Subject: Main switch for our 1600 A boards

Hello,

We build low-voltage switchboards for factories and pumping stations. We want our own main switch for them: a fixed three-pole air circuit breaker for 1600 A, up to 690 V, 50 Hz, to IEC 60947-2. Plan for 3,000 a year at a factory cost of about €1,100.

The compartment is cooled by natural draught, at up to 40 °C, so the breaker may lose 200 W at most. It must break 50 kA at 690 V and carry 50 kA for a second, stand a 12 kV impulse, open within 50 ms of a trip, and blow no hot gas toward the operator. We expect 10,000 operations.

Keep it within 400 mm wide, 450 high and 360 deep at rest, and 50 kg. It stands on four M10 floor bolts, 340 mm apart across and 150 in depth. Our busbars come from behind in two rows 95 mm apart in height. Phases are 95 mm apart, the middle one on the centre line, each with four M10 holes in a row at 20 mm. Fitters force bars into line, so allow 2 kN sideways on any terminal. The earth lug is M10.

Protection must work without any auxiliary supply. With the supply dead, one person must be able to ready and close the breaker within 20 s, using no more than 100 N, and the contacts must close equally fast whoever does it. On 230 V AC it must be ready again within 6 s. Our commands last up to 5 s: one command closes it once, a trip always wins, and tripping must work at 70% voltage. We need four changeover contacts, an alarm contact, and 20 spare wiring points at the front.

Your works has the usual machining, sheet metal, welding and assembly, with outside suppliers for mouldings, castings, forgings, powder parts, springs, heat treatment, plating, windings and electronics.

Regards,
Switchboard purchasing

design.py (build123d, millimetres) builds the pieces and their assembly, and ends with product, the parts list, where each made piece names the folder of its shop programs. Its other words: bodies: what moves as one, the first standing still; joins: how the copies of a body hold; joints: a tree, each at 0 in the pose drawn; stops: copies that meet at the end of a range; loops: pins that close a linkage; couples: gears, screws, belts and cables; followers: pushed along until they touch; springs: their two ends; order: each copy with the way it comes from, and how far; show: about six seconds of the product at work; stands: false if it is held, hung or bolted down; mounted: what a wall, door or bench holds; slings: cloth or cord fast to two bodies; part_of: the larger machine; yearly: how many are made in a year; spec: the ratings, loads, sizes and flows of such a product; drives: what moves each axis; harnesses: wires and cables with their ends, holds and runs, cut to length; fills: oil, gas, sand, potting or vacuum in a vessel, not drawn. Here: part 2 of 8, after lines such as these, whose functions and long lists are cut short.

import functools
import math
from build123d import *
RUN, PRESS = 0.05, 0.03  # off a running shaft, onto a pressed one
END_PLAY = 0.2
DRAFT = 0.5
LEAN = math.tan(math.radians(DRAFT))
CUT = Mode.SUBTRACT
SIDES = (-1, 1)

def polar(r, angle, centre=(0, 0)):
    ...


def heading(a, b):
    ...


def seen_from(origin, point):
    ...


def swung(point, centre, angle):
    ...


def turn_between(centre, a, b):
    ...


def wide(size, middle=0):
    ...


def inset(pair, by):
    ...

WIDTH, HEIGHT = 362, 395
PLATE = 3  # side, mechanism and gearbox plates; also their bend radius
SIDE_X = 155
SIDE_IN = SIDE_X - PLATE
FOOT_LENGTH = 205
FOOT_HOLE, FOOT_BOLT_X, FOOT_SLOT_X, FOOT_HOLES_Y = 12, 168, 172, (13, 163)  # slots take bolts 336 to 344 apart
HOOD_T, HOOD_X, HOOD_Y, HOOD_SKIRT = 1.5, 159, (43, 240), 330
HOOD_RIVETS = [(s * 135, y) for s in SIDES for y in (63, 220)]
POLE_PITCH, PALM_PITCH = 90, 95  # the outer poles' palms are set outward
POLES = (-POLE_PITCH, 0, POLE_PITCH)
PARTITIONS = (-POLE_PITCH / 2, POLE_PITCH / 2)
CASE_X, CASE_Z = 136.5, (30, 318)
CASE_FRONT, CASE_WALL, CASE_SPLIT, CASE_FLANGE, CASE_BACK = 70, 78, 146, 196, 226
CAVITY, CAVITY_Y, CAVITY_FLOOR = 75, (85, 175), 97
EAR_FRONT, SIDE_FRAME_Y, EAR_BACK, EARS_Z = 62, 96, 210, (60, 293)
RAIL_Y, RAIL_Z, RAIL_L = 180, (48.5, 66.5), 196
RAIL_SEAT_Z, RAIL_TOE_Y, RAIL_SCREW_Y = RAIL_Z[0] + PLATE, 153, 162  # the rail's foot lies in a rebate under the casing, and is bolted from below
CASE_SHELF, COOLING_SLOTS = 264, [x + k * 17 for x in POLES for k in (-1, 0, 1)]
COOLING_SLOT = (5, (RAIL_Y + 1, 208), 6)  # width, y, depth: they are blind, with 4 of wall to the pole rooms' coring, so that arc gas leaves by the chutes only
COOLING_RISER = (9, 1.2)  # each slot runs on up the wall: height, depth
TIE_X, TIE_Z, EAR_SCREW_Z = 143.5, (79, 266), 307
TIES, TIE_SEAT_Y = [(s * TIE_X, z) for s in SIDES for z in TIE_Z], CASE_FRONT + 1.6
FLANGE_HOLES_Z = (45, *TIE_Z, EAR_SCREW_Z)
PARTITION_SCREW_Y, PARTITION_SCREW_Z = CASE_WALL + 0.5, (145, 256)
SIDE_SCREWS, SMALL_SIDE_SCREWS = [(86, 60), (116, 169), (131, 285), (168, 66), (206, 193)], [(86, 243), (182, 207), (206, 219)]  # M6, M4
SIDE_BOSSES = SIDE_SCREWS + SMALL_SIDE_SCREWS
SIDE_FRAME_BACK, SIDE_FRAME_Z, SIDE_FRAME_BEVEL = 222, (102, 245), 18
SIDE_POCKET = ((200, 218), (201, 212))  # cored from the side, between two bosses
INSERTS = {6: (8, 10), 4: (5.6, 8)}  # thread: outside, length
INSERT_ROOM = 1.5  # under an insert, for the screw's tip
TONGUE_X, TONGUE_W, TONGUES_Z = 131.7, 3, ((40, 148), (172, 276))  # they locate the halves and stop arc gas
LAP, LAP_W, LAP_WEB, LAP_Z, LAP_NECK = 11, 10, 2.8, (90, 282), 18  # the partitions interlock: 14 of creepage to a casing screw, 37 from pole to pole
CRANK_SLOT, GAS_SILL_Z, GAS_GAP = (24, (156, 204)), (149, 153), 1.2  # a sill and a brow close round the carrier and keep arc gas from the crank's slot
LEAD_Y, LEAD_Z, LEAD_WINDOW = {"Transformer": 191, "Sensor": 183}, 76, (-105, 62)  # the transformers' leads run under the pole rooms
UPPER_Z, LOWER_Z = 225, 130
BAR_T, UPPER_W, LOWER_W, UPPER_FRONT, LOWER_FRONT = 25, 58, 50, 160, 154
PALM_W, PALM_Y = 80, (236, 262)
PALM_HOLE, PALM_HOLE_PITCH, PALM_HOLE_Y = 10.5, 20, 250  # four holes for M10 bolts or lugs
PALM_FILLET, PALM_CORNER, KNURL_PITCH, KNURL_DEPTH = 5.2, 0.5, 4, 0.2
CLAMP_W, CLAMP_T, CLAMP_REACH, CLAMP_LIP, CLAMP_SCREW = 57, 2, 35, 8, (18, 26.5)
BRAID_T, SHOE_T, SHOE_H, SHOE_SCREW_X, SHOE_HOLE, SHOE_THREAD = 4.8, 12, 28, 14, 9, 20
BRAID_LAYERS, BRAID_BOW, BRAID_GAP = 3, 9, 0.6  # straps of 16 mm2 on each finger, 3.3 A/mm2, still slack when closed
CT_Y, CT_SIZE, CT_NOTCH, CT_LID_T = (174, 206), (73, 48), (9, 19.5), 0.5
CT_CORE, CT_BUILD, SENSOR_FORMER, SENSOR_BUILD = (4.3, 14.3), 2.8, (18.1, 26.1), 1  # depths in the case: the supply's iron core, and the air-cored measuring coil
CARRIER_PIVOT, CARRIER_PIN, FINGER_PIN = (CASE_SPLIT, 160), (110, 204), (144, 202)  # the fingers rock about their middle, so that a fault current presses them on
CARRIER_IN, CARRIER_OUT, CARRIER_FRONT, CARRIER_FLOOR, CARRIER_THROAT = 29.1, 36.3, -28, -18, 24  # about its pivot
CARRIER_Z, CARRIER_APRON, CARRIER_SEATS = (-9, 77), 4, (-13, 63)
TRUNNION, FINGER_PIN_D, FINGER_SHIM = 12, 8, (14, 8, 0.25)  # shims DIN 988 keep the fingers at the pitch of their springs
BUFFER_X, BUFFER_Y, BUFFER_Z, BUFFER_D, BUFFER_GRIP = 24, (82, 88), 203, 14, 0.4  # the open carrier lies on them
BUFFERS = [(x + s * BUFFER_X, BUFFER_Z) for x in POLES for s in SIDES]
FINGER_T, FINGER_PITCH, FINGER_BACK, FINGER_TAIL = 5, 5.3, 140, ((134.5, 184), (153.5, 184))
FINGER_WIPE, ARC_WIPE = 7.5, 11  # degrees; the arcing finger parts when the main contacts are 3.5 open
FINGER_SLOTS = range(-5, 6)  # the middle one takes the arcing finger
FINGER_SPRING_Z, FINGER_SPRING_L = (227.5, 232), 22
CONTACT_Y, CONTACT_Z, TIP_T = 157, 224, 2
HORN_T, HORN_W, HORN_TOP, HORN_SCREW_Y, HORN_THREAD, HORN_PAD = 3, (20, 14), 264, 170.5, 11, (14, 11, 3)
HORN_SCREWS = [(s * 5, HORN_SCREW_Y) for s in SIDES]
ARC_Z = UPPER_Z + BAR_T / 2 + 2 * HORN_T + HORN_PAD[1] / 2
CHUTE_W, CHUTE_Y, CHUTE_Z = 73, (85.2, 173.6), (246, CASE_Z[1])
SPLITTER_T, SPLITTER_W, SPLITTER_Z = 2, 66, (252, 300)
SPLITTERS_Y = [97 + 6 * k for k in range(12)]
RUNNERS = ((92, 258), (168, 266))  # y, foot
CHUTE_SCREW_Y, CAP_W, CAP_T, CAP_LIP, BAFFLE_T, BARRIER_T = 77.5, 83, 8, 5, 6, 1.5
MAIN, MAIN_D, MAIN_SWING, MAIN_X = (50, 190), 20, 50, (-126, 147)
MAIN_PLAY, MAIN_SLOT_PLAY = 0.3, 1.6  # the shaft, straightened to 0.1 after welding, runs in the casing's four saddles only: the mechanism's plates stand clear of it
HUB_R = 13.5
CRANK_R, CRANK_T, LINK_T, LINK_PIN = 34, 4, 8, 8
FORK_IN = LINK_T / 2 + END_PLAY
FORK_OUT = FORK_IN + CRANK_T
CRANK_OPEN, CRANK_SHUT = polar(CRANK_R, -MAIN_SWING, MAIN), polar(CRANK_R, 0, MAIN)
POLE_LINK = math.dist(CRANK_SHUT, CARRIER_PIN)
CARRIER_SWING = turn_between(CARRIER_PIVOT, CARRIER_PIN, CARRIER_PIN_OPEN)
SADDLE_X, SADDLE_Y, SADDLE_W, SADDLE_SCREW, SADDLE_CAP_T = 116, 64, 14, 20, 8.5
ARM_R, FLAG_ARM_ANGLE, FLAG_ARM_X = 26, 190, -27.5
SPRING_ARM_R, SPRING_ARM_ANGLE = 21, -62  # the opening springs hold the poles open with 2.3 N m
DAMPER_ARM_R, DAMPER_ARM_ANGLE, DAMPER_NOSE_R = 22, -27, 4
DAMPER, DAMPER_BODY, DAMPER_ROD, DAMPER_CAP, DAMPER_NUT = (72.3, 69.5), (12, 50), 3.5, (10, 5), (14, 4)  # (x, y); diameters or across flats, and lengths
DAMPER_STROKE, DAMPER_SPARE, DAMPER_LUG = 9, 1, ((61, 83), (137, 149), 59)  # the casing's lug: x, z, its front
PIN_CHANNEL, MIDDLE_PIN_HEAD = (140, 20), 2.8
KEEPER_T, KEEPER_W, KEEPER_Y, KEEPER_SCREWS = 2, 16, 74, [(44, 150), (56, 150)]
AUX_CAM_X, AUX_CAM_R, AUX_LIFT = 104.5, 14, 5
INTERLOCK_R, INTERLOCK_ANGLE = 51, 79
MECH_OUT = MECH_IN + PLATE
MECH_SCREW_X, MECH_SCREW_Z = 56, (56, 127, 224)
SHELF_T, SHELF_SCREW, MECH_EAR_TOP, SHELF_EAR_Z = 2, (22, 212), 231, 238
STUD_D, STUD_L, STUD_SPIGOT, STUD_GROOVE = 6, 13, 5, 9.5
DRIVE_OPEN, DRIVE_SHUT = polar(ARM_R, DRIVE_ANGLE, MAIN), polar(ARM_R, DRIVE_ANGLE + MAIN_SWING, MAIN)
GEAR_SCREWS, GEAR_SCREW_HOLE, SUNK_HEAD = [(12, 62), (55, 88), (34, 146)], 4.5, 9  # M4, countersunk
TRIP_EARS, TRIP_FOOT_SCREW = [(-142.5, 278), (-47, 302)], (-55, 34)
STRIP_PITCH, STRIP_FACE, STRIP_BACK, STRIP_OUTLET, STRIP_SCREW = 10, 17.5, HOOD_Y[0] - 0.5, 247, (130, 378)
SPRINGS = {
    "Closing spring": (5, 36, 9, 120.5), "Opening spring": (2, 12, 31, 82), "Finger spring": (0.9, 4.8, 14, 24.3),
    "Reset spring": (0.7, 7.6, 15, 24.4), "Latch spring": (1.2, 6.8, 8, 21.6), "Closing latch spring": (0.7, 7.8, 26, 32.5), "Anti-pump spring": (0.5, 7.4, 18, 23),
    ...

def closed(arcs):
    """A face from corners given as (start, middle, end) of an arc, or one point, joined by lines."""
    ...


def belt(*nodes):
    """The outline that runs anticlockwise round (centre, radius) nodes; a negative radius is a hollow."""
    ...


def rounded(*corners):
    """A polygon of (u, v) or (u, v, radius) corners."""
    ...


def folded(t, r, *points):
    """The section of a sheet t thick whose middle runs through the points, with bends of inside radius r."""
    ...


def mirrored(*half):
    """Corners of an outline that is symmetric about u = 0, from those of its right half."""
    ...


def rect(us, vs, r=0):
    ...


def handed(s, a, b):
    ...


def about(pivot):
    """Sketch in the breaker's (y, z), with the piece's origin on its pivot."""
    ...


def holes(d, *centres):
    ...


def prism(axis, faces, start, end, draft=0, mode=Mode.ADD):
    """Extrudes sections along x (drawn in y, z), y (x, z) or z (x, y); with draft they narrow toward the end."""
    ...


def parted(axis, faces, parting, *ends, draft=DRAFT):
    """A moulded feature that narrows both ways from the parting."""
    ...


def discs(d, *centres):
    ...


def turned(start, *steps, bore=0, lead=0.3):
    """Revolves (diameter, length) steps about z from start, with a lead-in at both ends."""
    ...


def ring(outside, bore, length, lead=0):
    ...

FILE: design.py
# ================================================================ frame and hood
def side_plate(s):
    mid, top, bend = s * (SIDE_X - PLATE / 2), HEIGHT - HOOD_T, 2 * PLATE
    front, rear = CASE_WALL + bend, CASE_FLANGE - bend
    wing = [[(rear, z), (SIDE_FRAME_BACK - SIDE_FRAME_BEVEL, z, 3), (SIDE_FRAME_BACK, z - k * SIDE_FRAME_BEVEL, 5)] for k, z in zip(SIDES, SIDE_FRAME_Z)]
    with BuildPart() as plate:
        with BuildSketch(Plane.YZ.offset(mid)):
            add(rounded((0, bend), (FOOT_LENGTH, bend), (FOOT_LENGTH, 18, 3), (rear, 26, 3), *wing[0], *wing[1][::-1],
                        (rear, 324), (232, 340, 5), (232, top - bend), (50, top - bend), (50, 334, 3), (front, 322), (front, 271), (CASE_FRONT, 271), (CASE_FRONT, 190, 10), (0, 134, 15)))
            holes(6.6, *SIDE_SCREWS)
            holes(4.5, *SMALL_SIDE_SCREWS)
            holes(3, (78, 222), (78, 256))
            holes(13, (104, 88))
            holes(8, (104, 244))  # the upper slot's eye
            add([rect(wide(13, 104), wide(20, 58), 6), rect(wide(5, 104), wide(20, 252), 2)], mode=CUT)
            holes(22, (140, 313))  # for a lifting hook
        extrude(amount=PLATE / 2, both=True)
        prism("y", folded(PLATE, PLATE, (mid, bend + 1), (mid, PLATE / 2), (s * WIDTH / 2, PLATE / 2)), 0, FOOT_LENGTH)  # the brake presses no dart into its bend
        prism("y", folded(PLATE, PLATE, (mid, top - bend - 1), (mid, top - PLATE / 2), (s * 126, top - PLATE / 2)), 50, 232)
        prism("z", folded(PLATE, PLATE, (mid, front + 1), (mid, CASE_WALL + PLATE / 2), (s * (CASE_X + 0.5), CASE_WALL + PLATE / 2)), 294, 318)
        for heights in ((32, 96), (251, 318)):
            prism("z", folded(PLATE, PLATE, (mid, rear - 1), (mid, CASE_FLANGE - PLATE / 2), (s * (CASE_X + 0.5), CASE_FLANGE - PLATE / 2)), *heights)
        prism("z", [belt(((s * FOOT_BOLT_X, y), FOOT_HOLE / 2), ((s * FOOT_SLOT_X, y), FOOT_HOLE / 2)) for y in FOOT_HOLES_Y], 0, PLATE, mode=CUT)
        prism("z", discs(3.3, *HOOD_RIVETS), top - PLATE, top, mode=CUT)
        prism("y", discs(6, (s * TIE_X, EAR_SCREW_Z)), CASE_WALL, front, mode=CUT)
        prism("y", discs(6.6, *[(s * TIE_X, z) for z in FLANGE_HOLES_Z]), rear, CASE_FLANGE, mode=CUT)
    return plate.part


def make_left_side_plate():
    return side_plate(-1)


def make_right_side_plate():
    with BuildPart() as plate:
        add(side_plate(1))
        with Locations(*[facing(*seat) for seat in GEAR_SEATS]):
            CounterSinkHole(GEAR_SCREW_HOLE / 2, SUNK_HEAD / 2, PLATE, 90)
    return plate.part


def make_hood():
    x, top, bend = HOOD_X - HOOD_T / 2, HEIGHT - HOOD_T / 2, 2 * HOOD_T
    front, back = HOOD_Y[0] + HOOD_T / 2, HOOD_Y[1] - HOOD_T / 2
    with BuildPart() as hood:
        prism("y", folded(HOOD_T, HOOD_T, (-x, HOOD_SKIRT), (-x, top), (x, top), (x, HOOD_SKIRT)), HOOD_Y[0] + bend + 0.5, HOOD_Y[1] - bend - 0.5)  # its corners are relieved for the brake
        prism("x", folded(HOOD_T, HOOD_T, (front, HOOD_SKIRT), (front, top), (back, top), (back, HEIGHT - 15)), *wide(2 * (HOOD_X - bend - 0.5)))  # gas leaves under the rear lip
        prism("y", rect(wide(2 * HOOD_X), (HOOD_SKIRT, HEIGHT - bend - 1)), HOOD_Y[0], HOOD_Y[0] + HOOD_T)
        prism("z", discs(3.3, *HOOD_RIVETS), HEIGHT - HOOD_T, HEIGHT, mode=CUT)
        prism("y", discs(6.4, *mirrored(STRIP_SCREW)), HOOD_Y[0], HOOD_Y[0] + HOOD_T, mode=CUT)
    return hood.part


def make_rear_rail():
    mid, foot, bend = RAIL_Y + PLATE / 2, RAIL_SEAT_Z - PLATE / 2, RAIL_SEAT_Z + PLATE
    with BuildPart() as rail:
        prism("x", folded(PLATE, PLATE, (mid, bend + 1), (mid, foot), (RAIL_TOE_Y, foot)), *wide(RAIL_L))
        prism("y", rounded(*mirrored((RAIL_L / 2, bend), (RAIL_L / 2, RAIL_Z[1], 3))), RAIL_Y, RAIL_Y + PLATE)
        prism("z", discs(6.6, *[(x, RAIL_SCREW_Y) for x in PARTITIONS]), RAIL_Z[0], RAIL_SEAT_Z, mode=CUT)
    return rail.part


# ================================================================ pole casing
# Each insert: the middle of its mouth, and the way that its screw comes from.
FRONT, REAR, UP, DOWN, LEFT, RIGHT = (0, -1, 0), (0, 1, 0), (0, 0, 1), (0, 0, -1), (-1, 0, 0), (1, 0, 0)
MECH_SEATS = [((s * MECH_SCREW_X, CASE_FRONT, z), FRONT) for s in SIDES for z in MECH_SCREW_Z]
SHELF_SEATS = [((x, CASE_FRONT, SHELF_EAR_Z), FRONT) for x in PARTITIONS]
SADDLE_SEATS = [((s * SADDLE_X, SADDLE_Y, MAIN[1] + k * SADDLE_SCREW), FRONT) for s in SIDES for k in SIDES]
CHUTE_SEATS = [((x, CHUTE_SCREW_Y, CASE_Z[1]), UP) for x in POLES]
SIDE_SEATS = [((s * SIDE_IN, y, z), (s, 0, 0)) for s in SIDES for y, z in SIDE_SCREWS]
CLAMP_SEATS = [((x + s * CLAMP_SCREW[0], CASE_BACK, z + k * CLAMP_SCREW[1]), REAR) for x in POLES for z in (UPPER_Z, LOWER_Z) for k in SIDES for s in SIDES]
PARTITION_SEATS = [((x, CASE_SPLIT + LAP, z), FRONT) for x in PARTITIONS for z in PARTITION_SCREW_Z]
RAIL_SEATS = [((x, RAIL_SCREW_Y, RAIL_SEAT_Z), DOWN) for x in PARTITIONS]
FRONT_SEATS = MECH_SEATS + SHELF_SEATS + SADDLE_SEATS + CHUTE_SEATS + [seat for seat in SIDE_SEATS if seat[0][1] < CASE_SPLIT]
REAR_SEATS = CLAMP_SEATS + RAIL_SEATS + PARTITION_SEATS + [seat for seat in SIDE_SEATS if seat[0][1] > CASE_SPLIT]
PILLAR_SEATS = [((x, EAR_FRONT, z), FRONT) for x, z in TRIP_EARS]
SMALL_SEATS = [((s * SIDE_IN, y, z), (s, 0, 0)) for s in SIDES for y, z in SMALL_SIDE_SCREWS]
KEEPER_SEATS = [((-MECH_OUT, *at), LEFT) for at in KEEPER_SCREWS]
SMALL_FRONT_SEATS = [*PILLAR_SEATS, ((TRIP_FOOT_SCREW[0], CASE_FRONT, TRIP_FOOT_SCREW[1]), FRONT), *[seat for seat in SMALL_SEATS if seat[0][1] < CASE_SPLIT]]
SMALL_REAR_SEATS = [seat for seat in SMALL_SEATS if seat[0][1] > CASE_SPLIT]


def facing(point, way, lift=0):
    """A place whose z points the given way, lift out from the point."""
    return Plane(point, z_dir=way).location * Pos(0, 0, lift)


def insert_holes(thread, seats):
    """Tapered, so that the knurl bites from 4 under the mouth."""
    outside, length = INSERTS[thread]
    with Locations(*[facing(*seat, -length / 2) for seat in seats]):
        Cone(*[outside / 2 + LEAN * (4 - depth) for depth in (length + INSERT_ROOM, -INSERT_ROOM)], length + 2 * INSERT_ROOM, mode=CUT)


def between_bosses(low, high, bosses, size=14):
    """The stretches from low to high that are cored out between bosses."""
    ends = [low, *[end for z in sorted(bosses) for end in wide(size, z)], high]
    return [pair for pair in zip(ends[::2], ends[1::2]) if pair[1] - pair[0] > 7]


def cavity_section(x):
    """A pole's room, open at the top, with the ledges that carry the arc chute."""
    w, ledge = CAVITY / 2, CHUTE_Z[0] - 0.5
    return Pos(x, 0) * rounded(*mirrored((w, CAVITY_FLOOR, 3), (w, ledge - 4), (w - 4, ledge - 4), (w - 4, ledge), (w, ledge), (w, CASE_Z[1] + 5)))


def side_bosses(root, low, high):
    """Bosses for the side plates' screws that lie between low and high; they taper away from the root."""
    for y, z in SIDE_BOSSES:
        if low < y < high:
            foot = math.copysign(7 + 2 * LEAN * abs(y - root), y - root)
            for s in SIDES:
                prism("x", belt(((y, z), 7), ((root, z + foot), 0), ((root, z - foot), 0)), *handed(s, 134, SIDE_IN))


def tongues(play=0):
    return [rect(wide(TONGUE_W + 2 * play, s * TONGUE_X), inset(zs, -play), 1) for s in SIDES for zs in TONGUES_Z]


def laps(play=0, top=LAP_Z[1]):
    """The partitions' tongues, which narrow to a web between the carriers' trunnions."""
    w, web, (low, high) = LAP_W / 2 + play, LAP_WEB / 2 + play, wide(LAP_NECK - 2 * play, CARRIER_PIVOT[1])
    return [Pos(x, 0) * rounded(*mirrored((w, LAP_Z[0] - play), (w, low), (web, low), (web, high), (w, high), (w, top))) for x in PARTITIONS]


def cap_rails():
    """Along the tops of the walls: the chutes drop in between their lips, and the caps slide in under them."""
    root, under, stem, head = CASE_Z[1] - 2, CASE_Z[1] + CAP_T + 0.1, (POLE_PITCH - CAP_W) / 2 - 0.3, (POLE_PITCH - CHUTE_W) / 2 - 0.5
    lip = [(stem, root), (stem, under), (head, under), (head, under + CAP_LIP)]
    outer = [(1.5 * POLE_PITCH - u, z) for u, z in lip] + [(CASE_X, under + CAP_LIP), (CASE_X, root)]
    return [Pos(x, 0) * rounded(*mirrored(*lip)) for x in PARTITIONS] + [rounded(*[(s * u, z) for u, z in outer]) for s in SIDES]


def gas_shields():
    """A brow that follows the sweep of each carrier's top edge, notched for the arcing finger, and a sill before its apron."""
    wall, top, edge = CAVITY_Y[0] - 1, CHUTE_Z[0] - 2, (CARRIER_FRONT, CARRIER_Z[1])
    r, shut = math.hypot(*edge) + GAS_GAP, heading((0, 0), edge) - 2
    root = math.degrees(math.acos((wall - CARRIER_PIVOT[0]) / r))
    arc = [polar(r, angle, CARRIER_PIVOT) for angle in (root, (root + shut) / 2, shut)]
    with BuildPart() as shields:
        prism("x", closed([arc, [(arc[-1][0], top - 0.5)], [(wall, top)]]), *wide(CAVITY + 1))
        prism("y", rect(wide(FINGER_T + 3), (BUFFER_Z, top + 1)), CASE_SPLIT, 102, DRAFT, CUT)
        prism("y", rect(wide(CAVITY + 1), GAS_SILL_Z), wall, CARRIER_PIVOT[0] - math.hypot(CARRIER_FRONT, CARRIER_Z[0]) - GAS_GAP / 2, DRAFT)
    return [Pos(x, 0, 0) * shields.part for x in POLES]


def trunnion_seats():
    for x in POLES:
        prism("x", discs(TRUNNION, CARRIER_PIVOT), *wide(CAVITY + 12, x), mode=CUT)


def make_front_casing():
    low, top = CASE_Z
    with BuildPart() as casing:
        prism("y", rect(wide(2 * CASE_X), CASE_Z), CASE_WALL, CASE_SPLIT, DRAFT)
        prism("y", rect(wide(2 * SIDE_IN), (low, 274)), CASE_WALL, SIDE_FRAME_Y, DRAFT)
        prism("y", rounded(*mirrored((SIDE_IN, low), (SIDE_IN, 274), (CASE_X, 274), (CASE_X, top))), CASE_WALL, CASE_FRONT, DRAFT)
        prism("y", [rect(xs, (low + 5, top - 15), 3) for xs in ((-133, -63), (-42, 42), (63, 133))], CASE_FRONT, CASE_WALL, DRAFT, CUT)
        prism("y", [*discs(17, *[(x, PARTITION_SCREW_Z[0]) for x in PARTITIONS]), *[belt(((x, SHELF_EAR_Z), 8.5), ((x, PARTITION_SCREW_Z[1]), 8.5)) for x in PARTITIONS]], CASE_WALL, CASE_FRONT, DRAFT)
        prism("y", rect(wide(PIN_CHANNEL[0]), wide(PIN_CHANNEL[1], CRANK_OPEN[1])), CASE_FRONT, CASE_WALL, DRAFT, CUT)  # way in for the middle link pin
        prism("y", [rect(handed(s, 128, 157), (273, top - 1), 1.5) for s in SIDES] + discs(12, TRIP_EARS[1]), CASE_WALL, EAR_FRONT, DRAFT)
        # saddles of the main shaft
        prism("y", [rect(wide(w, s * x), wide(h, MAIN[1]), 2) for s in SIDES for x, w, h in ((SADDLE_X, 12, MAIN_D - 1), (52, 12, 30))], CASE_WALL, MAIN[0] + 2, DRAFT)
        prism("y", [rect(wide(SADDLE_W, s * SADDLE_X), wide(54, MAIN[1]), 2) for s in SIDES], CASE_WALL, SADDLE_Y, DRAFT)
        prism("x", discs(MAIN_D + MAIN_PLAY, MAIN), -CASE_X, CASE_X, mode=CUT)
        # the damper's forked lug
        prism("y", rect(*DAMPER_LUG[:2], 1), CASE_WALL, DAMPER_LUG[2])
        prism("z", belt((DAMPER, DAMPER_BODY[0] / 2 + 0.1), ((DAMPER[0], MAIN[0]), DAMPER_BODY[0] / 2 + 0.3)), *DAMPER_LUG[1], mode=CUT)
        # pole rooms, crank slots, the leads' window, grooves and coring
        prism("y", [cavity_section(x) for x in POLES] + [rect(wide(CAVITY, x), (low + 6, CAVITY_FLOOR - 6), 3) for x in POLES], CASE_SPLIT, CAVITY_Y[0], DRAFT, CUT)
        prism("y", [rect(wide(CRANK_SLOT[0], x), CRANK_SLOT[1], 3) for x in POLES] + [rect(wide(24, LEAD_WINDOW[0]), wide(14, LEAD_WINDOW[1]), 3)], CAVITY_Y[0], CASE_WALL - 1, DRAFT, CUT)
        prism("y", laps(), CASE_SPLIT, CASE_SPLIT + LAP, DRAFT)
        prism("y", cap_rails(), CASE_WALL, CASE_SPLIT, DRAFT)
        add(gas_shields())
        prism("y", [rect(xs, (226, 239), 3) for xs in ((-131, -66), (-36, 36), (66, 131))], CASE_WALL, 92, DRAFT, CUT)
        prism("y", [rect(wide(5.6, x), zs, 2) for x in PARTITIONS for zs in between_bosses(low + 6, top - 6, (*LAP_Z, *PARTITION_SCREW_Z, *wide(10, CARRIER_PIVOT[1])))], CASE_SPLIT + LAP, CAVITY_Y[0] - 2, DRAFT, CUT)
        prism("y", [rect(handed(s, 137.5, 148), zs, 2) for s in SIDES for zs in between_bosses(low + 5, 274, (*TIE_Z, *[z for y, z in SIDE_BOSSES if y < SIDE_FRAME_Y]), 17)], CASE_FRONT, SIDE_FRAME_Y - 5, DRAFT, CUT)
        prism("y", tongues(0.2), CASE_SPLIT, CASE_SPLIT - TONGUE_W - 0.5, DRAFT, CUT)
        side_bosses(SIDE_FRAME_Y - 1, SIDE_FRAME_Y, CASE_SPLIT)
        prism("y", [rect(handed(s, 134, SIDE_IN), (272, 293.2)) for s in SIDES], CASE_WALL, SIDE_FRAME_Y, DRAFT)
        for s in SIDES:
            prism("x", rect((CASE_WALL + 0.5, SIDE_FRAME_Y - 3), (274.5, 290), 2), *handed(s, SIDE_IN, 133), DRAFT, CUT)
        trunnion_seats()
        prism("y", discs(7.8, *[(x, z) for (x, _, z), _ in PARTITION_SEATS]), PARTITION_SCREW_Y, CASE_SPLIT + LAP, DRAFT, CUT)  # 6.4 at the tongue, which bears on the insert
        prism("y", discs(12.6, *[(x, z) for (x, _, z), _ in PARTITION_SEATS]), CASE_FRONT, PARTITION_SCREW_Y, DRAFT, CUT)
        prism("y", discs(7, *TIES, *mirrored((TIE_X, EAR_SCREW_Z))), EAR_FRONT, SIDE_FRAME_Y, DRAFT, CUT)
        prism("y", discs(12.6, *TIES), CASE_FRONT, TIE_SEAT_Y, DRAFT, CUT)
        prism("y", discs(BUFFER_D - BUFFER_GRIP, *BUFFERS), CAVITY_Y[0], BUFFER_Y[0], mode=CUT)
        insert_holes(6, FRONT_SEATS)
        insert_holes(4, SMALL_FRONT_SEATS)
        prism("y", discs(4.5, TRIP_FOOT_SCREW), CASE_FRONT, CASE_FRONT + 12, DRAFT, CUT)
    return casing.part


def side_frames():
    """Behind the side plates' flanges: bevelled like the plates, cored from the front, with the tie bolts' ears between ribs and gussets."""
    (low, high), back, bevel = SIDE_FRAME_Z, SIDE_FRAME_BACK, SIDE_FRAME_BEVEL
    ears = ((EARS_Z[0], low - 1), (high + 1, EARS_Z[1]))
    with BuildPart() as frames:
        prism("y", rect((134, SIDE_IN), (low - 4, high + 4)), CASE_FLANGE, back, DRAFT)
        prism("x", [rounded((back, z + k * bevel), (back - bevel - 5, z - 5 * k), (back, z - 5 * k)) for z, k in ((low, 1), (high, -1))], 133, SIDE_X, mode=CUT)
        prism("y", [rect((134, SIDE_X), zs, 2) for zs in ears], CASE_FLANGE, EAR_BACK, DRAFT)
        prism("y", [rect((134, 150), wide(3.5, z + k * 15)) for z in TIE_Z for k in SIDES] + [rect(wide(5, TIE_X), (TIE_Z[1] + 15, EARS_Z[1] - 1))], EAR_BACK, back, DRAFT)
        prism("x", rounded((EAR_BACK, EARS_Z[1] - 1), (back + 1, TIE_Z[1] + 16.5), (back + 1, EARS_Z[1])), 133, SIDE_X, mode=CUT)
        prism("y", [rect((139, 148), zs, 2) for zs in between_bosses(low + bevel, high - bevel, [z for y, z in SIDE_BOSSES if y > RAIL_Y], 16)], CASE_FLANGE, back - 5, DRAFT, CUT)
        prism("x", rect(*SIDE_POCKET, 2), SIDE_IN, CASE_X, DRAFT, CUT)
        mirror(about=Plane.YZ)
    return frames.part


def make_rear_casing():
    low, sill, shelf, top, rib, core = CASE_Z[0], 86, CASE_SHELF, 283, CASE_BACK + 8, CASE_BACK - 13.5
    with BuildPart() as casing:
        # top and bottom lean away from the rail's face, the flanks from the flanges
        prism("y", rect(wide(2 * SIDE_IN), (low, top)), RAIL_Y, CASE_SPLIT, DRAFT)
        prism("y", rect(wide(2 * SIDE_IN), (sill, shelf)), RAIL_Y, CASE_BACK, DRAFT)
        prism("y", [rect(handed(s, 132.5, SIDE_IN), inset(EARS_Z, -0.5)) for s in SIDES], RAIL_Y, CASE_FLANGE, DRAFT)
        prism("z", rounded(*mirrored(*[(CASE_X - LEAN * abs(y - CASE_FLANGE), y) for y in (CASE_SPLIT, CASE_FLANGE, CASE_BACK)])), 0, HEIGHT, mode=Mode.INTERSECT)
        prism("x", rounded((RAIL_TOE_Y - 2, low), (RAIL_Y + 1, low), (RAIL_Y + 1, RAIL_SEAT_Z + PLATE), (RAIL_Y + 1 - PLATE, RAIL_SEAT_Z), (RAIL_TOE_Y - 1.5, RAIL_SEAT_Z, 1)), *wide(WIDTH), mode=CUT)
        prism("y", tongues(), CASE_SPLIT, CASE_SPLIT - TONGUE_W, DRAFT)
        prism("y", laps(0.2, top + 1), CASE_SPLIT, CASE_SPLIT + LAP, DRAFT, CUT)
        add(side_frames())
        # ribs between the poles, grooved for phase barriers, and the creepage ribs between the terminals
        prism("y", [rect(wide(10, x), (70, 280)) for x in (*PARTITIONS, -131, 131)], RAIL_Y - 1, rib, DRAFT)
        prism("y", [rect(wide(256), wide(3.5, z)) for z in (sill + 2.5, 170, 182)], CASE_BACK - 1, rib - 3, DRAFT)
        prism("y", [rect(wide(3, x), (66, 284)) for x in (*PARTITIONS, -131, 131)], rib, CASE_BACK + 1, DRAFT, CUT)
        prism("y", [rect(wide(70, x), (172.2, 179.8), 1) for x in POLES], CASE_BACK, core + 4, DRAFT, CUT)
        prism("y", [rect(wide(18, x), wide(6, 182)) for x in POLES], rib, CASE_BACK + 1, DRAFT, CUT)
        prism("x", rounded((rib - 9, 281), (rib + 1, 271), (rib + 1, 281)), -CASE_X - 1, CASE_X + 1, mode=CUT)
        # lugs behind the arc chutes
        prism("y", [Pos(x, top) * rounded(*mirrored((15, -1), (9, 11, 2))) for x in PARTITIONS]
              + [rounded((s * 121, top - 1), (s * 135, top - 1), (s * 135, top + 11), (s * 127, top + 11, 2)) for s in SIDES]
              + [rect(wide(20, x + k * 14), (top - 1, top + 3)) for x in POLES for k in SIDES], RAIL_Y, CAVITY_Y[1], DRAFT)
        # pole rooms, transformer pockets and coring
        prism("y", [cavity_section(x) for x in POLES] + [rect(wide(CAVITY, x), (RAIL_SEAT_Z + 6, CAVITY_FLOOR - 6), 3) for x in POLES], CASE_SPLIT, CAVITY_Y[1], DRAFT, CUT)
        prism("y", [rect(wide(CT_SIZE[0] + 1, x), wide(CT_SIZE[1] + 1, LOWER_Z), 4) for x in POLES], CAVITY_Y[1], CT_Y[1], DRAFT, CUT)
        prism("y", [rect(wide(72, x), zs, 2) for x in POLES for zs in ((160, 207), (CHUTE_Z[0], shelf - COOLING_SLOT[2] - 4))], CAVITY_Y[1], core, DRAFT, CUT)
        prism("y", [rect(wide(6, x), zs, 2) for x in PARTITIONS for zs in between_bosses(sill + 5, shelf - 5, (*PARTITION_SCREW_Z, CARRIER_PIVOT[1]))], CASE_SPLIT, core + 6, DRAFT, CUT)
        prism("y", [rect(wide(6, x), zs, 2) for x in PARTITIONS for zs in ((RAIL_SEAT_Z + INSERTS[6][1] + 5, sill), (shelf + 1, top - 5))], CASE_SPLIT, CAVITY_Y[1], DRAFT, CUT)
        prism("y", [rect(wide(HORN_W[0] + 3, x), (UPPER_Z, UPPER_Z + BAR_T / 2 + HORN_T + 1)) for x in POLES], CAVITY_Y[1], HORN_SCREW_Y + 8, DRAFT, CUT)
        prism("z", [rect(wide(COOLING_SLOT[0], x), COOLING_SLOT[1], 1) for x in COOLING_SLOTS], shelf, shelf - COOLING_SLOT[2], 2 * DRAFT, CUT)
        prism("y", [rect(wide(COOLING_SLOT[0], x), (shelf + 0.5, shelf + COOLING_RISER[0]), 1) for x in COOLING_SLOTS], RAIL_Y, RAIL_Y - COOLING_RISER[1], DRAFT, CUT)
        prism("y", [rect(wide(w + 1.2, x), wide(BAR_T + 1.2, z)) for x in POLES for w, z in ((UPPER_W, UPPER_Z), (LOWER_W, LOWER_Z))], CAVITY_Y[1], CASE_BACK, DRAFT, CUT)
        prism("y", [rect(wide(20, x + k * 25), (CAVITY_FLOOR + 0.5, LOWER_Z + CT_SIZE[1] / 2 - 0.5), 1.5) for x in POLES for k in (-1, 0, 1)], CAVITY_Y[1], core, DRAFT, CUT)
        prism("y", [rect(wide(4.5, x + s * 34.7), (200, CHUTE_Z[0] - 5.5), 1.5) for x in POLES for s in SIDES], CAVITY_Y[1], core + 4, DRAFT, CUT)
        prism("y", [rect(wide(2.8, x), (PARTITION_SCREW_Z[0] - 3, CARRIER_PIVOT[1] + 3), 1) for x in PARTITIONS], CASE_BACK + 1, CT_Y[1] - 3, DRAFT, CUT)
        prism("y", [rect(wide(6, x), (CAVITY_FLOOR - 8, CAVITY_FLOOR + 2)) for x in POLES], CASE_SPLIT, CASE_SPLIT + 8, DRAFT, CUT)
        prism("y", [rect(wide(POLE_PITCH - CAVITY + 2, x), wide(12, LEAD_Z)) for x in PARTITIONS], CASE_SPLIT, CASE_SPLIT + 16, DRAFT, CUT)
        for s in SIDES:
            prism("x", discs(14.5, *[at for at in SIDE_SCREWS if CASE_SPLIT < at[0] < RAIL_Y]), *handed(s, 134, SIDE_IN), DRAFT)
        side_bosses(CASE_FLANGE + 1, RAIL_Y, CASE_FLANGE)
        trunnion_seats()
        prism("y", discs(7, *TIES), CASE_FLANGE, EAR_BACK, DRAFT, CUT)
        insert_holes(6, REAR_SEATS)
        insert_holes(4, SMALL_REAR_SEATS)
    return casing.part


def make_bearing_cap(drilled=True):
    foot, bore, arch = SADDLE_Y - MAIN[0], (MAIN_D + MAIN_PLAY) / 2, MAIN_D / 2 + 3.5
    with BuildPart() as cap:
        parted("z", [belt(((0, 0), arch), ((foot - 4, -arch), 0), ((foot - 4, arch), 0)), rect((foot - SADDLE_CAP_T, foot), wide(54), 1)], 0, -6, 6, draft=2 * DRAFT)
        for s in SIDES:
            prism("z", belt(((0, 0), bore + 6 * LEAN), ((foot, 0), bore + 6 * LEAN)), s * 6, 0, DRAFT, CUT)
        if drilled:
            prism("x", discs(6.6, *mirrored((SADDLE_SCREW, 0))), 0, foot + 1, mode=CUT)
    return cap.part


# ================================================================ current path
def knurl_lines(overrun=0):
    """The two ends of each groove of a palm's diamond knurl, about the palm's middle."""
    half = (PALM_Y[1] - PALM_Y[0]) / 2
    count = round((PALM_W / 2 + half) / KNURL_PITCH)
    return [[[((k + 0.5) * KNURL_PITCH + end * hand * (half + overrun), end * (half + overrun)) for end in SIDES] for k in range(-count, count)] for hand in SIDES]


@functools.cache
def knurled_palm():
    vee = rounded((0, -KNURL_DEPTH), (2 * KNURL_DEPTH, KNURL_DEPTH), (-2 * KNURL_DEPTH, KNURL_DEPTH))
    with BuildPart() as palm:
        prism("z", rect(wide(PALM_W), PALM_Y, PALM_CORNER), 0, BAR_T / 2)
        for lines in knurl_lines(overrun=1):
            ends = [[Vector(x, y + sum(PALM_Y) / 2, BAR_T / 2) for x, y in line] for line in lines]
            add([Solid.extrude(Plane(a, x_dir=Vector(UP).cross(b - a), z_dir=b - a) * vee, b - a) for a, b in ends], mode=CUT)
        with Locations((0, PALM_HOLE_Y)), GridLocations(PALM_HOLE_PITCH, 0, 4, 1):
            Cylinder(PALM_HOLE / 2, 2 * BAR_T, mode=CUT)
        mirror(about=Plane.XY)
    return palm.part


def terminal_outline(width, front, offset):
    half = [[(s * width / 2, front), (s * width / 2, PALM_Y[0], PALM_FILLET), *[(offset + s * PALM_W / 2, y, PALM_CORNER) for y in PALM_Y]] for s in SIDES]
    return rounded(*half[0], *half[1][::-1])


def terminal_bar(width, front, offset):
    """The bar up to its palm, about its middle plane, with the grooves that the clamps sit in."""
    prism("z", terminal_outline(width, front, offset), *wide(BAR_T))
    split(bisect_by=Plane.XZ.offset(-PALM_Y[0]))
    prism("x", [rect((CASE_BACK, CASE_BACK + CLAMP_LIP), handed(s, BAR_T / 2 - CLAMP_T, BAR_T)) for s in SIDES], *wide(PALM_W), mode=CUT)


def make_upper_terminal(offset=0):
    with BuildPart() as terminal:
        terminal_bar(UPPER_W, UPPER_FRONT, offset)
        prism("z", discs(4, *HORN_SCREWS), BAR_T / 2, BAR_T / 2 - HORN_THREAD, mode=CUT)
        with Locations((offset, 0)):
            add(knurled_palm())
    return terminal.part


def make_upper_left_terminal():
    return make_upper_terminal(POLE_PITCH - PALM_PITCH)


def make_upper_right_terminal():
    return make_upper_terminal(PALM_PITCH - POLE_PITCH)


def make_lower_terminal(offset=0):
    with BuildPart() as terminal:
        terminal_bar(LOWER_W, LOWER_FRONT, offset)
        prism("y", discs(8, *mirrored((SHOE_SCREW_X, 0))), LOWER_FRONT, LOWER_FRONT + SHOE_THREAD, mode=CUT)
        with Locations((offset, 0)):
            add(knurled_palm())
    return terminal.part


def make_lower_outer_terminal():
    return make_lower_terminal(PALM_PITCH - POLE_PITCH)


def terminal_clamp(middle_hole):
    lip = BAR_T / 2 - CLAMP_T / 2
    with BuildPart() as clamp:
        prism("x", folded(CLAMP_T, 1, (CLAMP_T / 2, CLAMP_REACH), (CLAMP_T / 2, lip), (CLAMP_LIP, lip)), *wide(CLAMP_W))
        fillet(clamp.edges().filter_by(Axis.Y).group_by(Axis.Z)[-1], 2)
        prism("y", discs(6.6, *mirrored(CLAMP_SCREW)) + (discs(6, (0, CLAMP_SCREW[1])) if middle_hole else []), 0, CLAMP_T, mode=CUT)
    return clamp.part


def make_top_clamp():
    return terminal_clamp(True)


def make_bottom_clamp():
    return terminal_clamp(False)


def make_fixed_contact():
    with BuildPart() as contact:
        Box(UPPER_W, 16, UPPER_FRONT - CONTACT_Y, align=(Align.CENTER, Align.CENTER, Align.MIN))
    return contact.part

def make_arc_horn():
    foot, leg = UPPER_Z + BAR_T / 2 + HORN_T / 2, CONTACT_Y + HORN_PAD[2] + HORN_T / 2
    with BuildPart() as horn:
        prism("x", folded(HORN_T, HORN_T, (HORN_SCREW_Y + 6, foot), (leg, foot), (leg, HORN_TOP)), *wide(HORN_W[0]))
        prism("y", [rounded((s * HORN_W[0] / 2, CHUTE_Z[0]), (s * HORN_W[0] / 2, HORN_TOP), (s * HORN_W[1] / 2, HORN_TOP)) for s in SIDES], *wide(HORN_T, leg), mode=CUT)
        prism("z", discs(4.5, *HORN_SCREWS), *wide(HORN_T, foot), mode=CUT)
    return horn.part


def make_horn_pad():  # the fixed arcing contact
    with BuildPart() as pad:
        Box(*HORN_PAD, align=(Align.CENTER, Align.CENTER, Align.MIN))
    return pad.part


def finger(wipe, *head):  # its tail is set so that it meets the carrier's lip after that wipe
    tail, waist = [(*swung(corner, FINGER_PIN, wipe - FINGER_WIPE), 1) for corner in FINGER_TAIL], FINGER_PIN[1] + 7
    with BuildPart() as blade:
        with BuildSketch(), about(FINGER_PIN):
            add(rounded(*tail, (FINGER_TAIL[1][0], waist, 3), *head, (FINGER_BACK, waist + 10, 3), (FINGER_TAIL[0][0], waist, 3)))
            holes(FINGER_PIN_D, FINGER_PIN)
        extrude(amount=FINGER_T)
    return blade.part


def make_finger():
    land = CONTACT_Y - TIP_T
    return finger(FINGER_WIPE, (land, CONTACT_Z - 8, 1), (land, CONTACT_Z + 8, 1), (149, 237, 3), (FINGER_BACK, 237, 1.5))


def make_arcing_finger():
    land = CONTACT_Y - TIP_T
    return finger(ARC_WIPE, (150, 232, 3), (land, ARC_Z - 8, 1), (land, ARC_Z + 8, 1), (148, 269, 2), (FINGER_BACK, 240, 8))


def make_contact_tip():  # crowned
    with BuildPart() as tip:
        with BuildSketch():
            add(closed([[(-TIP_T, -7)], [(-0.6, -7), (0, 0), (-0.6, 7)], [(-TIP_T, 7)]]))
        extrude(amount=FINGER_T)
    return tip.part


def make_arcing_tip():
    return make_contact_tip()


def on_carrier(point):
    return swung(point, CARRIER_PIVOT, CARRIER_SWING)


def wipe_of(k):
    return FINGER_WIPE if k else ARC_WIPE


def on_finger(point, wipe=FINGER_WIPE):
    return on_carrier(swung(point, FINGER_PIN, -wipe))


def finger_spring_floor(k):
    """The middle of the floor of that finger's pocket in the carrier: every spring has one length behind its leaning finger."""
    z = FINGER_SPRING_Z[k % 2]
    back = swung((FINGER_BACK, z), FINGER_PIN, -wipe_of(k))
    return back[0] + (z - SPRINGS["Finger spring"][1] / 2 - back[1]) * math.tan(math.radians(wipe_of(k))) - FINGER_SPRING_L, z


def make_carrier(reamed=True):
    (y, z), inner, outer = CARRIER_PIVOT, CARRIER_IN, CARRIER_OUT
    lip = swung((FINGER_TAIL[0][0] + 1, FINGER_TAIL[0][1] + 1), FINGER_PIN, -FINGER_WIPE)[0] - 1 - y
    pin = seen_from(CARRIER_PIVOT, CARRIER_PIN)
    pad = [seen_from(CARRIER_PIVOT, swung((BUFFER_Y[1], height), CARRIER_PIVOT, -CARRIER_SWING)) for height in wide(BUFFER_D + 1, BUFFER_Z)]
    with BuildPart() as carrier:
        prism("y", [rect(wide(BUFFER_D + 1, s * BUFFER_X), (pad[0][1], pad[1][1]), 2) for s in SIDES], CARRIER_FRONT, pad[0][0], DRAFT)
        prism("x", rounded(*pad, (pad[0][0], pad[1][1])), -40, 40, mode=CUT)  # the pads lie flat on the buffers
        prism("y", rect(wide(2 * outer), CARRIER_Z), 0, CARRIER_FRONT, DRAFT)
        prism("y", rect(wide(2 * outer), CARRIER_Z), 0, 8, DRAFT)
        prism("x", rounded((9, 50), (9, CARRIER_Z[1] + 1), (0, CARRIER_Z[1] + 1)), -40, 40, mode=CUT)
        prism("y", rect(wide(2 * inner + 0.5), inset(CARRIER_Z, -3)), 8, CARRIER_SEATS[0], DRAFT, CUT)
        prism("y", rect(wide(2 * inner + 0.5), (CARRIER_Z[0] - 3, CARRIER_SEATS[1])), 8, CARRIER_FLOOR, DRAFT, CUT)
        prism("y", rect(wide(2 * inner + 0.5), (CARRIER_Z[0] - 3, CARRIER_THROAT)), 8, CARRIER_FRONT + CARRIER_APRON, DRAFT, CUT)
        prism("y", rect(wide(2 * inner + 2), (26, 30.5)), CARRIER_FLOOR, lip, DRAFT)
        prism("x", discs(15, (0, 0)), outer - 1, CAVITY / 2 - 0.4)
        prism("x", discs(15, (0, 0)), 1 - outer, 0.4 - CAVITY / 2)
        for s in SIDES:
            prism("x", discs(TRUNNION - 0.2, (0, 0)), *handed(s, outer, CAVITY / 2 + 6))
            prism("x", belt((pin, 8), ((-27, pin[1] - 14), 0), ((-27, pin[1] + 14), 0)), *handed(s, FORK_IN, FORK_OUT))
        prism("z", rounded(*mirrored(*[(CAVITY / 2 + 5.5 - 2 * LEAN * abs(v), v) for v in (-60, 0, 60)])), -20, 80, mode=Mode.INTERSECT)
        flanks = [wide(2 * FORK_IN + 0.3), *[handed(s, FORK_OUT - 0.15, 12) for s in SIDES]]
        prism("y", [rect(xs, wide(32, pin[1])) for xs in flanks], pin[0] - 8, CARRIER_FRONT, DRAFT, CUT)
        if reamed:
            prism("x", discs(LINK_PIN, pin) + discs(FINGER_PIN_D, (FINGER_PIN[0] - y, FINGER_PIN[1] - z)), -40, 40, mode=CUT)
        for k in FINGER_SLOTS:
            floor, height = seen_from(CARRIER_PIVOT, finger_spring_floor(k))
            prism("y", discs(5.3, (k * FINGER_PITCH, height)), CARRIER_SEATS[0], floor, DRAFT, CUT)
    return carrier.part


def make_pole_buffer():
    with BuildPart() as buffer:
        prism("z", discs(BUFFER_D, (0, 0)), 0, BUFFER_Y[1] - BUFFER_Y[0])
    return buffer.part


def make_finger_pin():  # the casing's walls keep it in
    return ring(FINGER_PIN_D - 2 * RUN, 0, CAVITY - 1.5, 0.3)


def make_braid():  # looped straps for each finger, pressed together at the foot
    (front_y, _), (rear_y, _), seat = *FINGER_TAIL, LOWER_Z + SHOE_H / 2
    tail, foot = [on_finger(corner) for corner in FINGER_TAIL], [(front_y, seat + 7.5), (rear_y, seat + 1)]
    pitch = (math.dist(*tail) - 2 + BRAID_GAP) / BRAID_LAYERS

    def strand(along):
        a, b = (polar(along, heading(*end), end[0]) for end in (tail, foot))
        return [a, polar(BRAID_BOW, heading(a, b) + 90, polar(math.dist(a, b) / 2, heading(a, b), a)), b]

    with BuildPart() as braid:
        prism("x", rounded((front_y, seat), (rear_y, seat), *foot[::-1]), *wide((len(FINGER_SLOTS) - 1) * FINGER_PITCH + BRAID_T))
        with Locations(*[(k * FINGER_PITCH, 0) for k in FINGER_SLOTS]):
            prism("x", [closed([strand(1.3 + n * pitch), strand(1.3 + (n + 1) * pitch - BRAID_GAP)[::-1]]) for n in range(BRAID_LAYERS)], *wide(BRAID_T))
    return braid.part


def make_braid_shoe():
    with BuildPart() as shoe:
        with BuildSketch():
            Rectangle(UPPER_W, SHOE_H)
            holes(SHOE_HOLE, *mirrored((SHOE_SCREW_X, 0)))
        extrude(amount=SHOE_T)
    return shoe.part


def make_pole_link():
    with BuildPart() as link:
        with BuildSketch():
            add(belt(((0, 0), 7.5), ((POLE_LINK, 0), 7.5)))
            holes(LINK_PIN, (0, 0), (POLE_LINK, 0))
        extrude(amount=LINK_T)
    return link.part


def ct_loop(off):
    """The outline that lies off the lower terminal by so much."""
    return rect(wide(LOWER_W + 2 * off), wide(BAR_T + 2 * off), off + 0.5)


def make_transformer_case():
    depth = CT_Y[1] - CT_Y[0]
    with BuildPart() as case:
        prism("z", ct_loop(11.5), depth, 0, DRAFT)
        prism("z", ct_loop(10.3), depth, 1.5, DRAFT, CUT)
        prism("z", ct_loop(1.7), 1.5, depth, DRAFT)
        fillet(case.edges().filter_by_position(Axis.Z, *wide(0.1, 1.5)), 0.5)
        prism("z", ct_loop(0.45), 0, depth, DRAFT, CUT)
        prism("z", rect(wide(CT_NOTCH[0]), wide(4, -CT_SIZE[1] / 2)), depth, depth - CT_NOTCH[1], DRAFT, CUT)  # the leads' way out
    return case.part


def make_transformer_lid():  # keeps arc gas off the winding
    with BuildPart() as lid:
        with BuildSketch():
            add(ct_loop(11.5))
            add(ct_loop(0.45), mode=CUT)
        extrude(amount=CT_LID_T)
    return lid.part


def make_transformer_core():
    with BuildPart() as core:
        prism("z", ct_loop(7.7), *CT_CORE)
        prism("z", ct_loop(4.6), *CT_CORE, mode=CUT)
    return core.part


def make_transformer_winding():  # it only powers the trip unit, and saturates on a fault
    with BuildPart() as winding:
        prism("z", ct_loop(10), *inset(CT_CORE, -CT_BUILD))
        prism("z", ct_loop(1.8), *inset(CT_CORE, -CT_BUILD), mode=CUT)
        fillet(winding.edges().filter_by(Plane.XY), 0.6)
        prism("z", rect(wide(1.5), wide(2, -BAR_T / 2 - 6)), *wide(2 * CT_BUILD, CT_CORE[1]), mode=CUT)  # where its first and last turn part
        add(make_transformer_core(), mode=CUT)
    return winding.part


def make_sensor_former():
    with BuildPart() as former:
        prism("z", ct_loop(8.5), *SENSOR_FORMER)
        prism("z", ct_loop(3.5), *SENSOR_FORMER, mode=CUT)
    return former.part


def make_sensor_winding():  # a Rogowski coil: with no iron it measures truly up to the full fault current
    with BuildPart() as winding:
        prism("z", ct_loop(8.5 + SENSOR_BUILD), *inset(SENSOR_FORMER, -SENSOR_BUILD))
        prism("z", ct_loop(3.5 - SENSOR_BUILD), *inset(SENSOR_FORMER, -SENSOR_BUILD), mode=CUT)
        fillet(winding.edges().filter_by(Plane.XY), 0.6)
        prism("z", rect(wide(1.5), wide(2, -BAR_T / 2 - 6)), *wide(2 * SENSOR_BUILD, SENSOR_FORMER[1]), mode=CUT)  # where its first and last turn part
        add(make_sensor_former(), mode=CUT)
    return winding.part


# ================================================================ arc chute
CHUTE_ROOM = (CHUTE_Y[0] + 4.8, CHUTE_Y[1] - 3.6)


def make_chute_body():
    low, top = CHUTE_Z
    with BuildPart() as body:
        prism("z", rect(wide(CHUTE_W), CHUTE_Y, 2), top, low, DRAFT)
        prism("z", rect(wide(62), CHUTE_ROOM, 1), top, low, DRAFT, CUT)
        prism("z", rect(wide(SPLITTER_W + 1.6), CHUTE_ROOM, 1), top, SPLITTER_Z[1], DRAFT, CUT)
        prism("z", [rect(wide(SPLITTER_W + 1), wide(SPLITTER_T + 1, y)) for y in SPLITTERS_Y], *SPLITTER_Z[::-1], DRAFT, CUT)
        for y, foot in RUNNERS:
            prism("z", rect(wide(SPLITTER_W + 0.8), wide(SPLITTER_T + 0.8, y)), SPLITTER_Z[1], foot, DRAFT, CUT)
    return body.part


def make_splitter():
    w, h = SPLITTER_W / 2, SPLITTER_Z[1] - SPLITTER_Z[0]
    with BuildPart() as splitter:
        with BuildSketch():
            add(rounded(*mirrored((2, 30, 1.5), (3, 22, 2), (9, 16, 3), (14, 0, 1), (w, 0, 1), (w, h, 1))))
        extrude(amount=SPLITTER_T)
    return splitter.part


def runner(foot, tongue):
    w, h = SPLITTER_W / 2, SPLITTER_Z[1] - foot
    with BuildPart() as plate:
        with BuildSketch():
            add(rounded(*mirrored(*([(6, -tongue, 2), (12, 0, 2)] if tongue else []), (w, 0, 1), (w, h, 1))))
        extrude(amount=SPLITTER_T)
    return plate.part


def make_front_runner():
    return runner(RUNNERS[0][1], 10)


def make_rear_runner():
    return runner(RUNNERS[1][1], 0)


def make_chute_baffle():
    high = CHUTE_Z[1] - SPLITTER_Z[1] - END_PLAY
    with BuildPart() as baffle:
        prism("z", rect(wide(SPLITTER_W + 1), inset(CHUTE_ROOM, 0.3), 1.5), high, 0, DRAFT)
        prism("z", rect(wide(60), inset(CHUTE_ROOM, 4), 2), high, BAFFLE_T, DRAFT, CUT)  # cooling chamber
        prism("z", [rect(handed(s, 2, 29), wide(3, y + 3), 1) for s in SIDES for y in SPLITTERS_Y[:-1]], BAFFLE_T, 0, DRAFT, CUT)
    return baffle.part


def make_chute_cap():  # the casing's rails hold it down against the arc's pressure; its screw keeps it from sliding out
    with BuildPart() as cap:
        prism("z", rect(wide(CAP_W), (CASE_FRONT, CHUTE_Y[1]), 3), 0, CAP_T, DRAFT)
        prism("z", [rect(handed(s, 3, 27), wide(3, y), 1) for s in SIDES for y in SPLITTERS_Y[3:]], CAP_T, 0, DRAFT, CUT)
        prism("z", discs(6.6, (0, CHUTE_SCREW_Y)), CAP_T, 0, DRAFT, CUT)
    return cap.part


def make_arc_barrier():
    with BuildPart() as barrier:
        with BuildSketch():
            add(rect(wide(CHUTE_W), (0, 47), 1))
        extrude(amount=BARRIER_T)
    return barrier.part


# ================================================================ main shaft
def make_main_shaft():
    return ring(MAIN_D - RUN, 0, MAIN_X[1] - MAIN_X[0], 0.5)


def shaft_plate(*eyes, hub=HUB_R):
    """A plate welded on the main shaft; each eye is (centre, radius, hole)."""
    with BuildPart() as plate:
        with BuildSketch():
            add(belt(((0, 0), hub), *[eye[:2] for eye in eyes]))
            holes(MAIN_D, (0, 0))
            for centre, _, hole in eyes:
                if hole:
                    holes(hole, centre)
        extrude(amount=CRANK_T)
    return plate.part


def make_pole_crank():
    return shaft_plate(((CRANK_R, 0), 8, LINK_PIN))


def make_middle_crank():
    return shaft_plate((polar(ARM_R, turn_between(MAIN, CRANK_OPEN, DRIVE_OPEN)), 8, LINK_PIN), ((CRANK_R, 0), 8, LINK_PIN))


def make_shaft_arm():
    return shaft_plate(((ARM_R, 0), 6, STUD_SPIGOT))


def make_spring_arm():
    return shaft_plate(((SPRING_ARM_R, 0), 6, STUD_SPIGOT))


def make_auxiliary_cam():
    return shaft_plate(((AUX_CAM_R + AUX_LIFT - 5, 0), 5, 0), hub=AUX_CAM_R)


def shaft_finger(outline, *pins):
    """A narrow arm welded on the main shaft."""
    with BuildPart() as arm:
        with BuildSketch():
            Circle(HUB_R)
            add(outline)
            holes(MAIN_D, (0, 0))
            for pin in pins:
                holes(4, pin)
        extrude(amount=CRANK_T)
    return arm.part


def make_interlock_arm():
    return shaft_finger(rect((0, INTERLOCK_R + 5), wide(10), 2), (INTERLOCK_R, 0))


def make_anti_pump_arm():
    return shaft_finger(belt(((0, 0), 4), ((ARM_R, 0), 4)))


def make_damper_arm():
    return shaft_finger(belt(((0, 3), 6), ((DAMPER_ARM_R, 0), DAMPER_NOSE_R)))


def make_interlock_block():
    with BuildPart() as block:
        prism("x", rect(wide(18), wide(10.6, 1.5), 1.5), 22, 38, DRAFT)
        prism("x", rect(wide(14.5), wide(8, 2), 1.5), 37, INTERLOCK_R + 7, DRAFT)
        prism("x", rect(wide(14), wide(6.6, 1.5), 0.5), 22, 35.5, DRAFT, CUT)
        prism("x", rect(wide(10.7), wide(4.7, 2), 0.5), 21, INTERLOCK_R + 5, DRAFT, CUT)
        prism("z", discs(4.2, (INTERLOCK_R, 0)), -5, 9, mode=CUT)
    return block.part


def make_interlock_pin():
    with BuildPart() as pin:
        turned(-8, (4 + PRESS, 8), (6, 13))
    return pin.part


def clip_pin(grip):
    """A headed link pin, its head under z = 0, grooved for a DIN 6799 7 clip."""
    with BuildPart() as pin:
        turned(-1.5, (11, 1.5), (LINK_PIN - RUN, grip + 0.1), (7, 0.95), (LINK_PIN - RUN, 1.3))
    return pin.part


def make_link_pin():
    return clip_pin(2 * FORK_OUT)


def make_middle_pin():
    with BuildPart() as pin:
        turned(-MIDDLE_PIN_HEAD, (11, MIDDLE_PIN_HEAD), (LINK_PIN - RUN, 2 * FORK_OUT + MIDDLE_PIN_HEAD), lead=1)
    return pin.part


def make_pin_keeper():  # screwed on the left mechanism plate, it reaches round behind it
    leg, (low, top), (first, _) = -MECH_OUT - KEEPER_T / 2, wide(KEEPER_W, CRANK_OPEN[1]), KEEPER_SCREWS
    with BuildPart() as keeper:
        prism("z", folded(KEEPER_T, 1.5, (leg, first[0]), (leg, KEEPER_Y), (-FORK_OUT - MIDDLE_PIN_HEAD - 2 * END_PLAY, KEEPER_Y)), low, top)
        prism("x", rounded((first[0] - 6, first[1] - 6, 2), (first[0] + 18, first[1] - 6, 2), (first[0] + 18, top), (first[0] - 6, top, 2)), *wide(KEEPER_T, leg))
        prism("x", discs(4.5, *KEEPER_SCREWS), *wide(KEEPER_T, leg), mode=CUT)
    return keeper.part


def make_knee_pin():
    return clip_pin(2 * (FORK_OUT + 6 + END_PLAY))
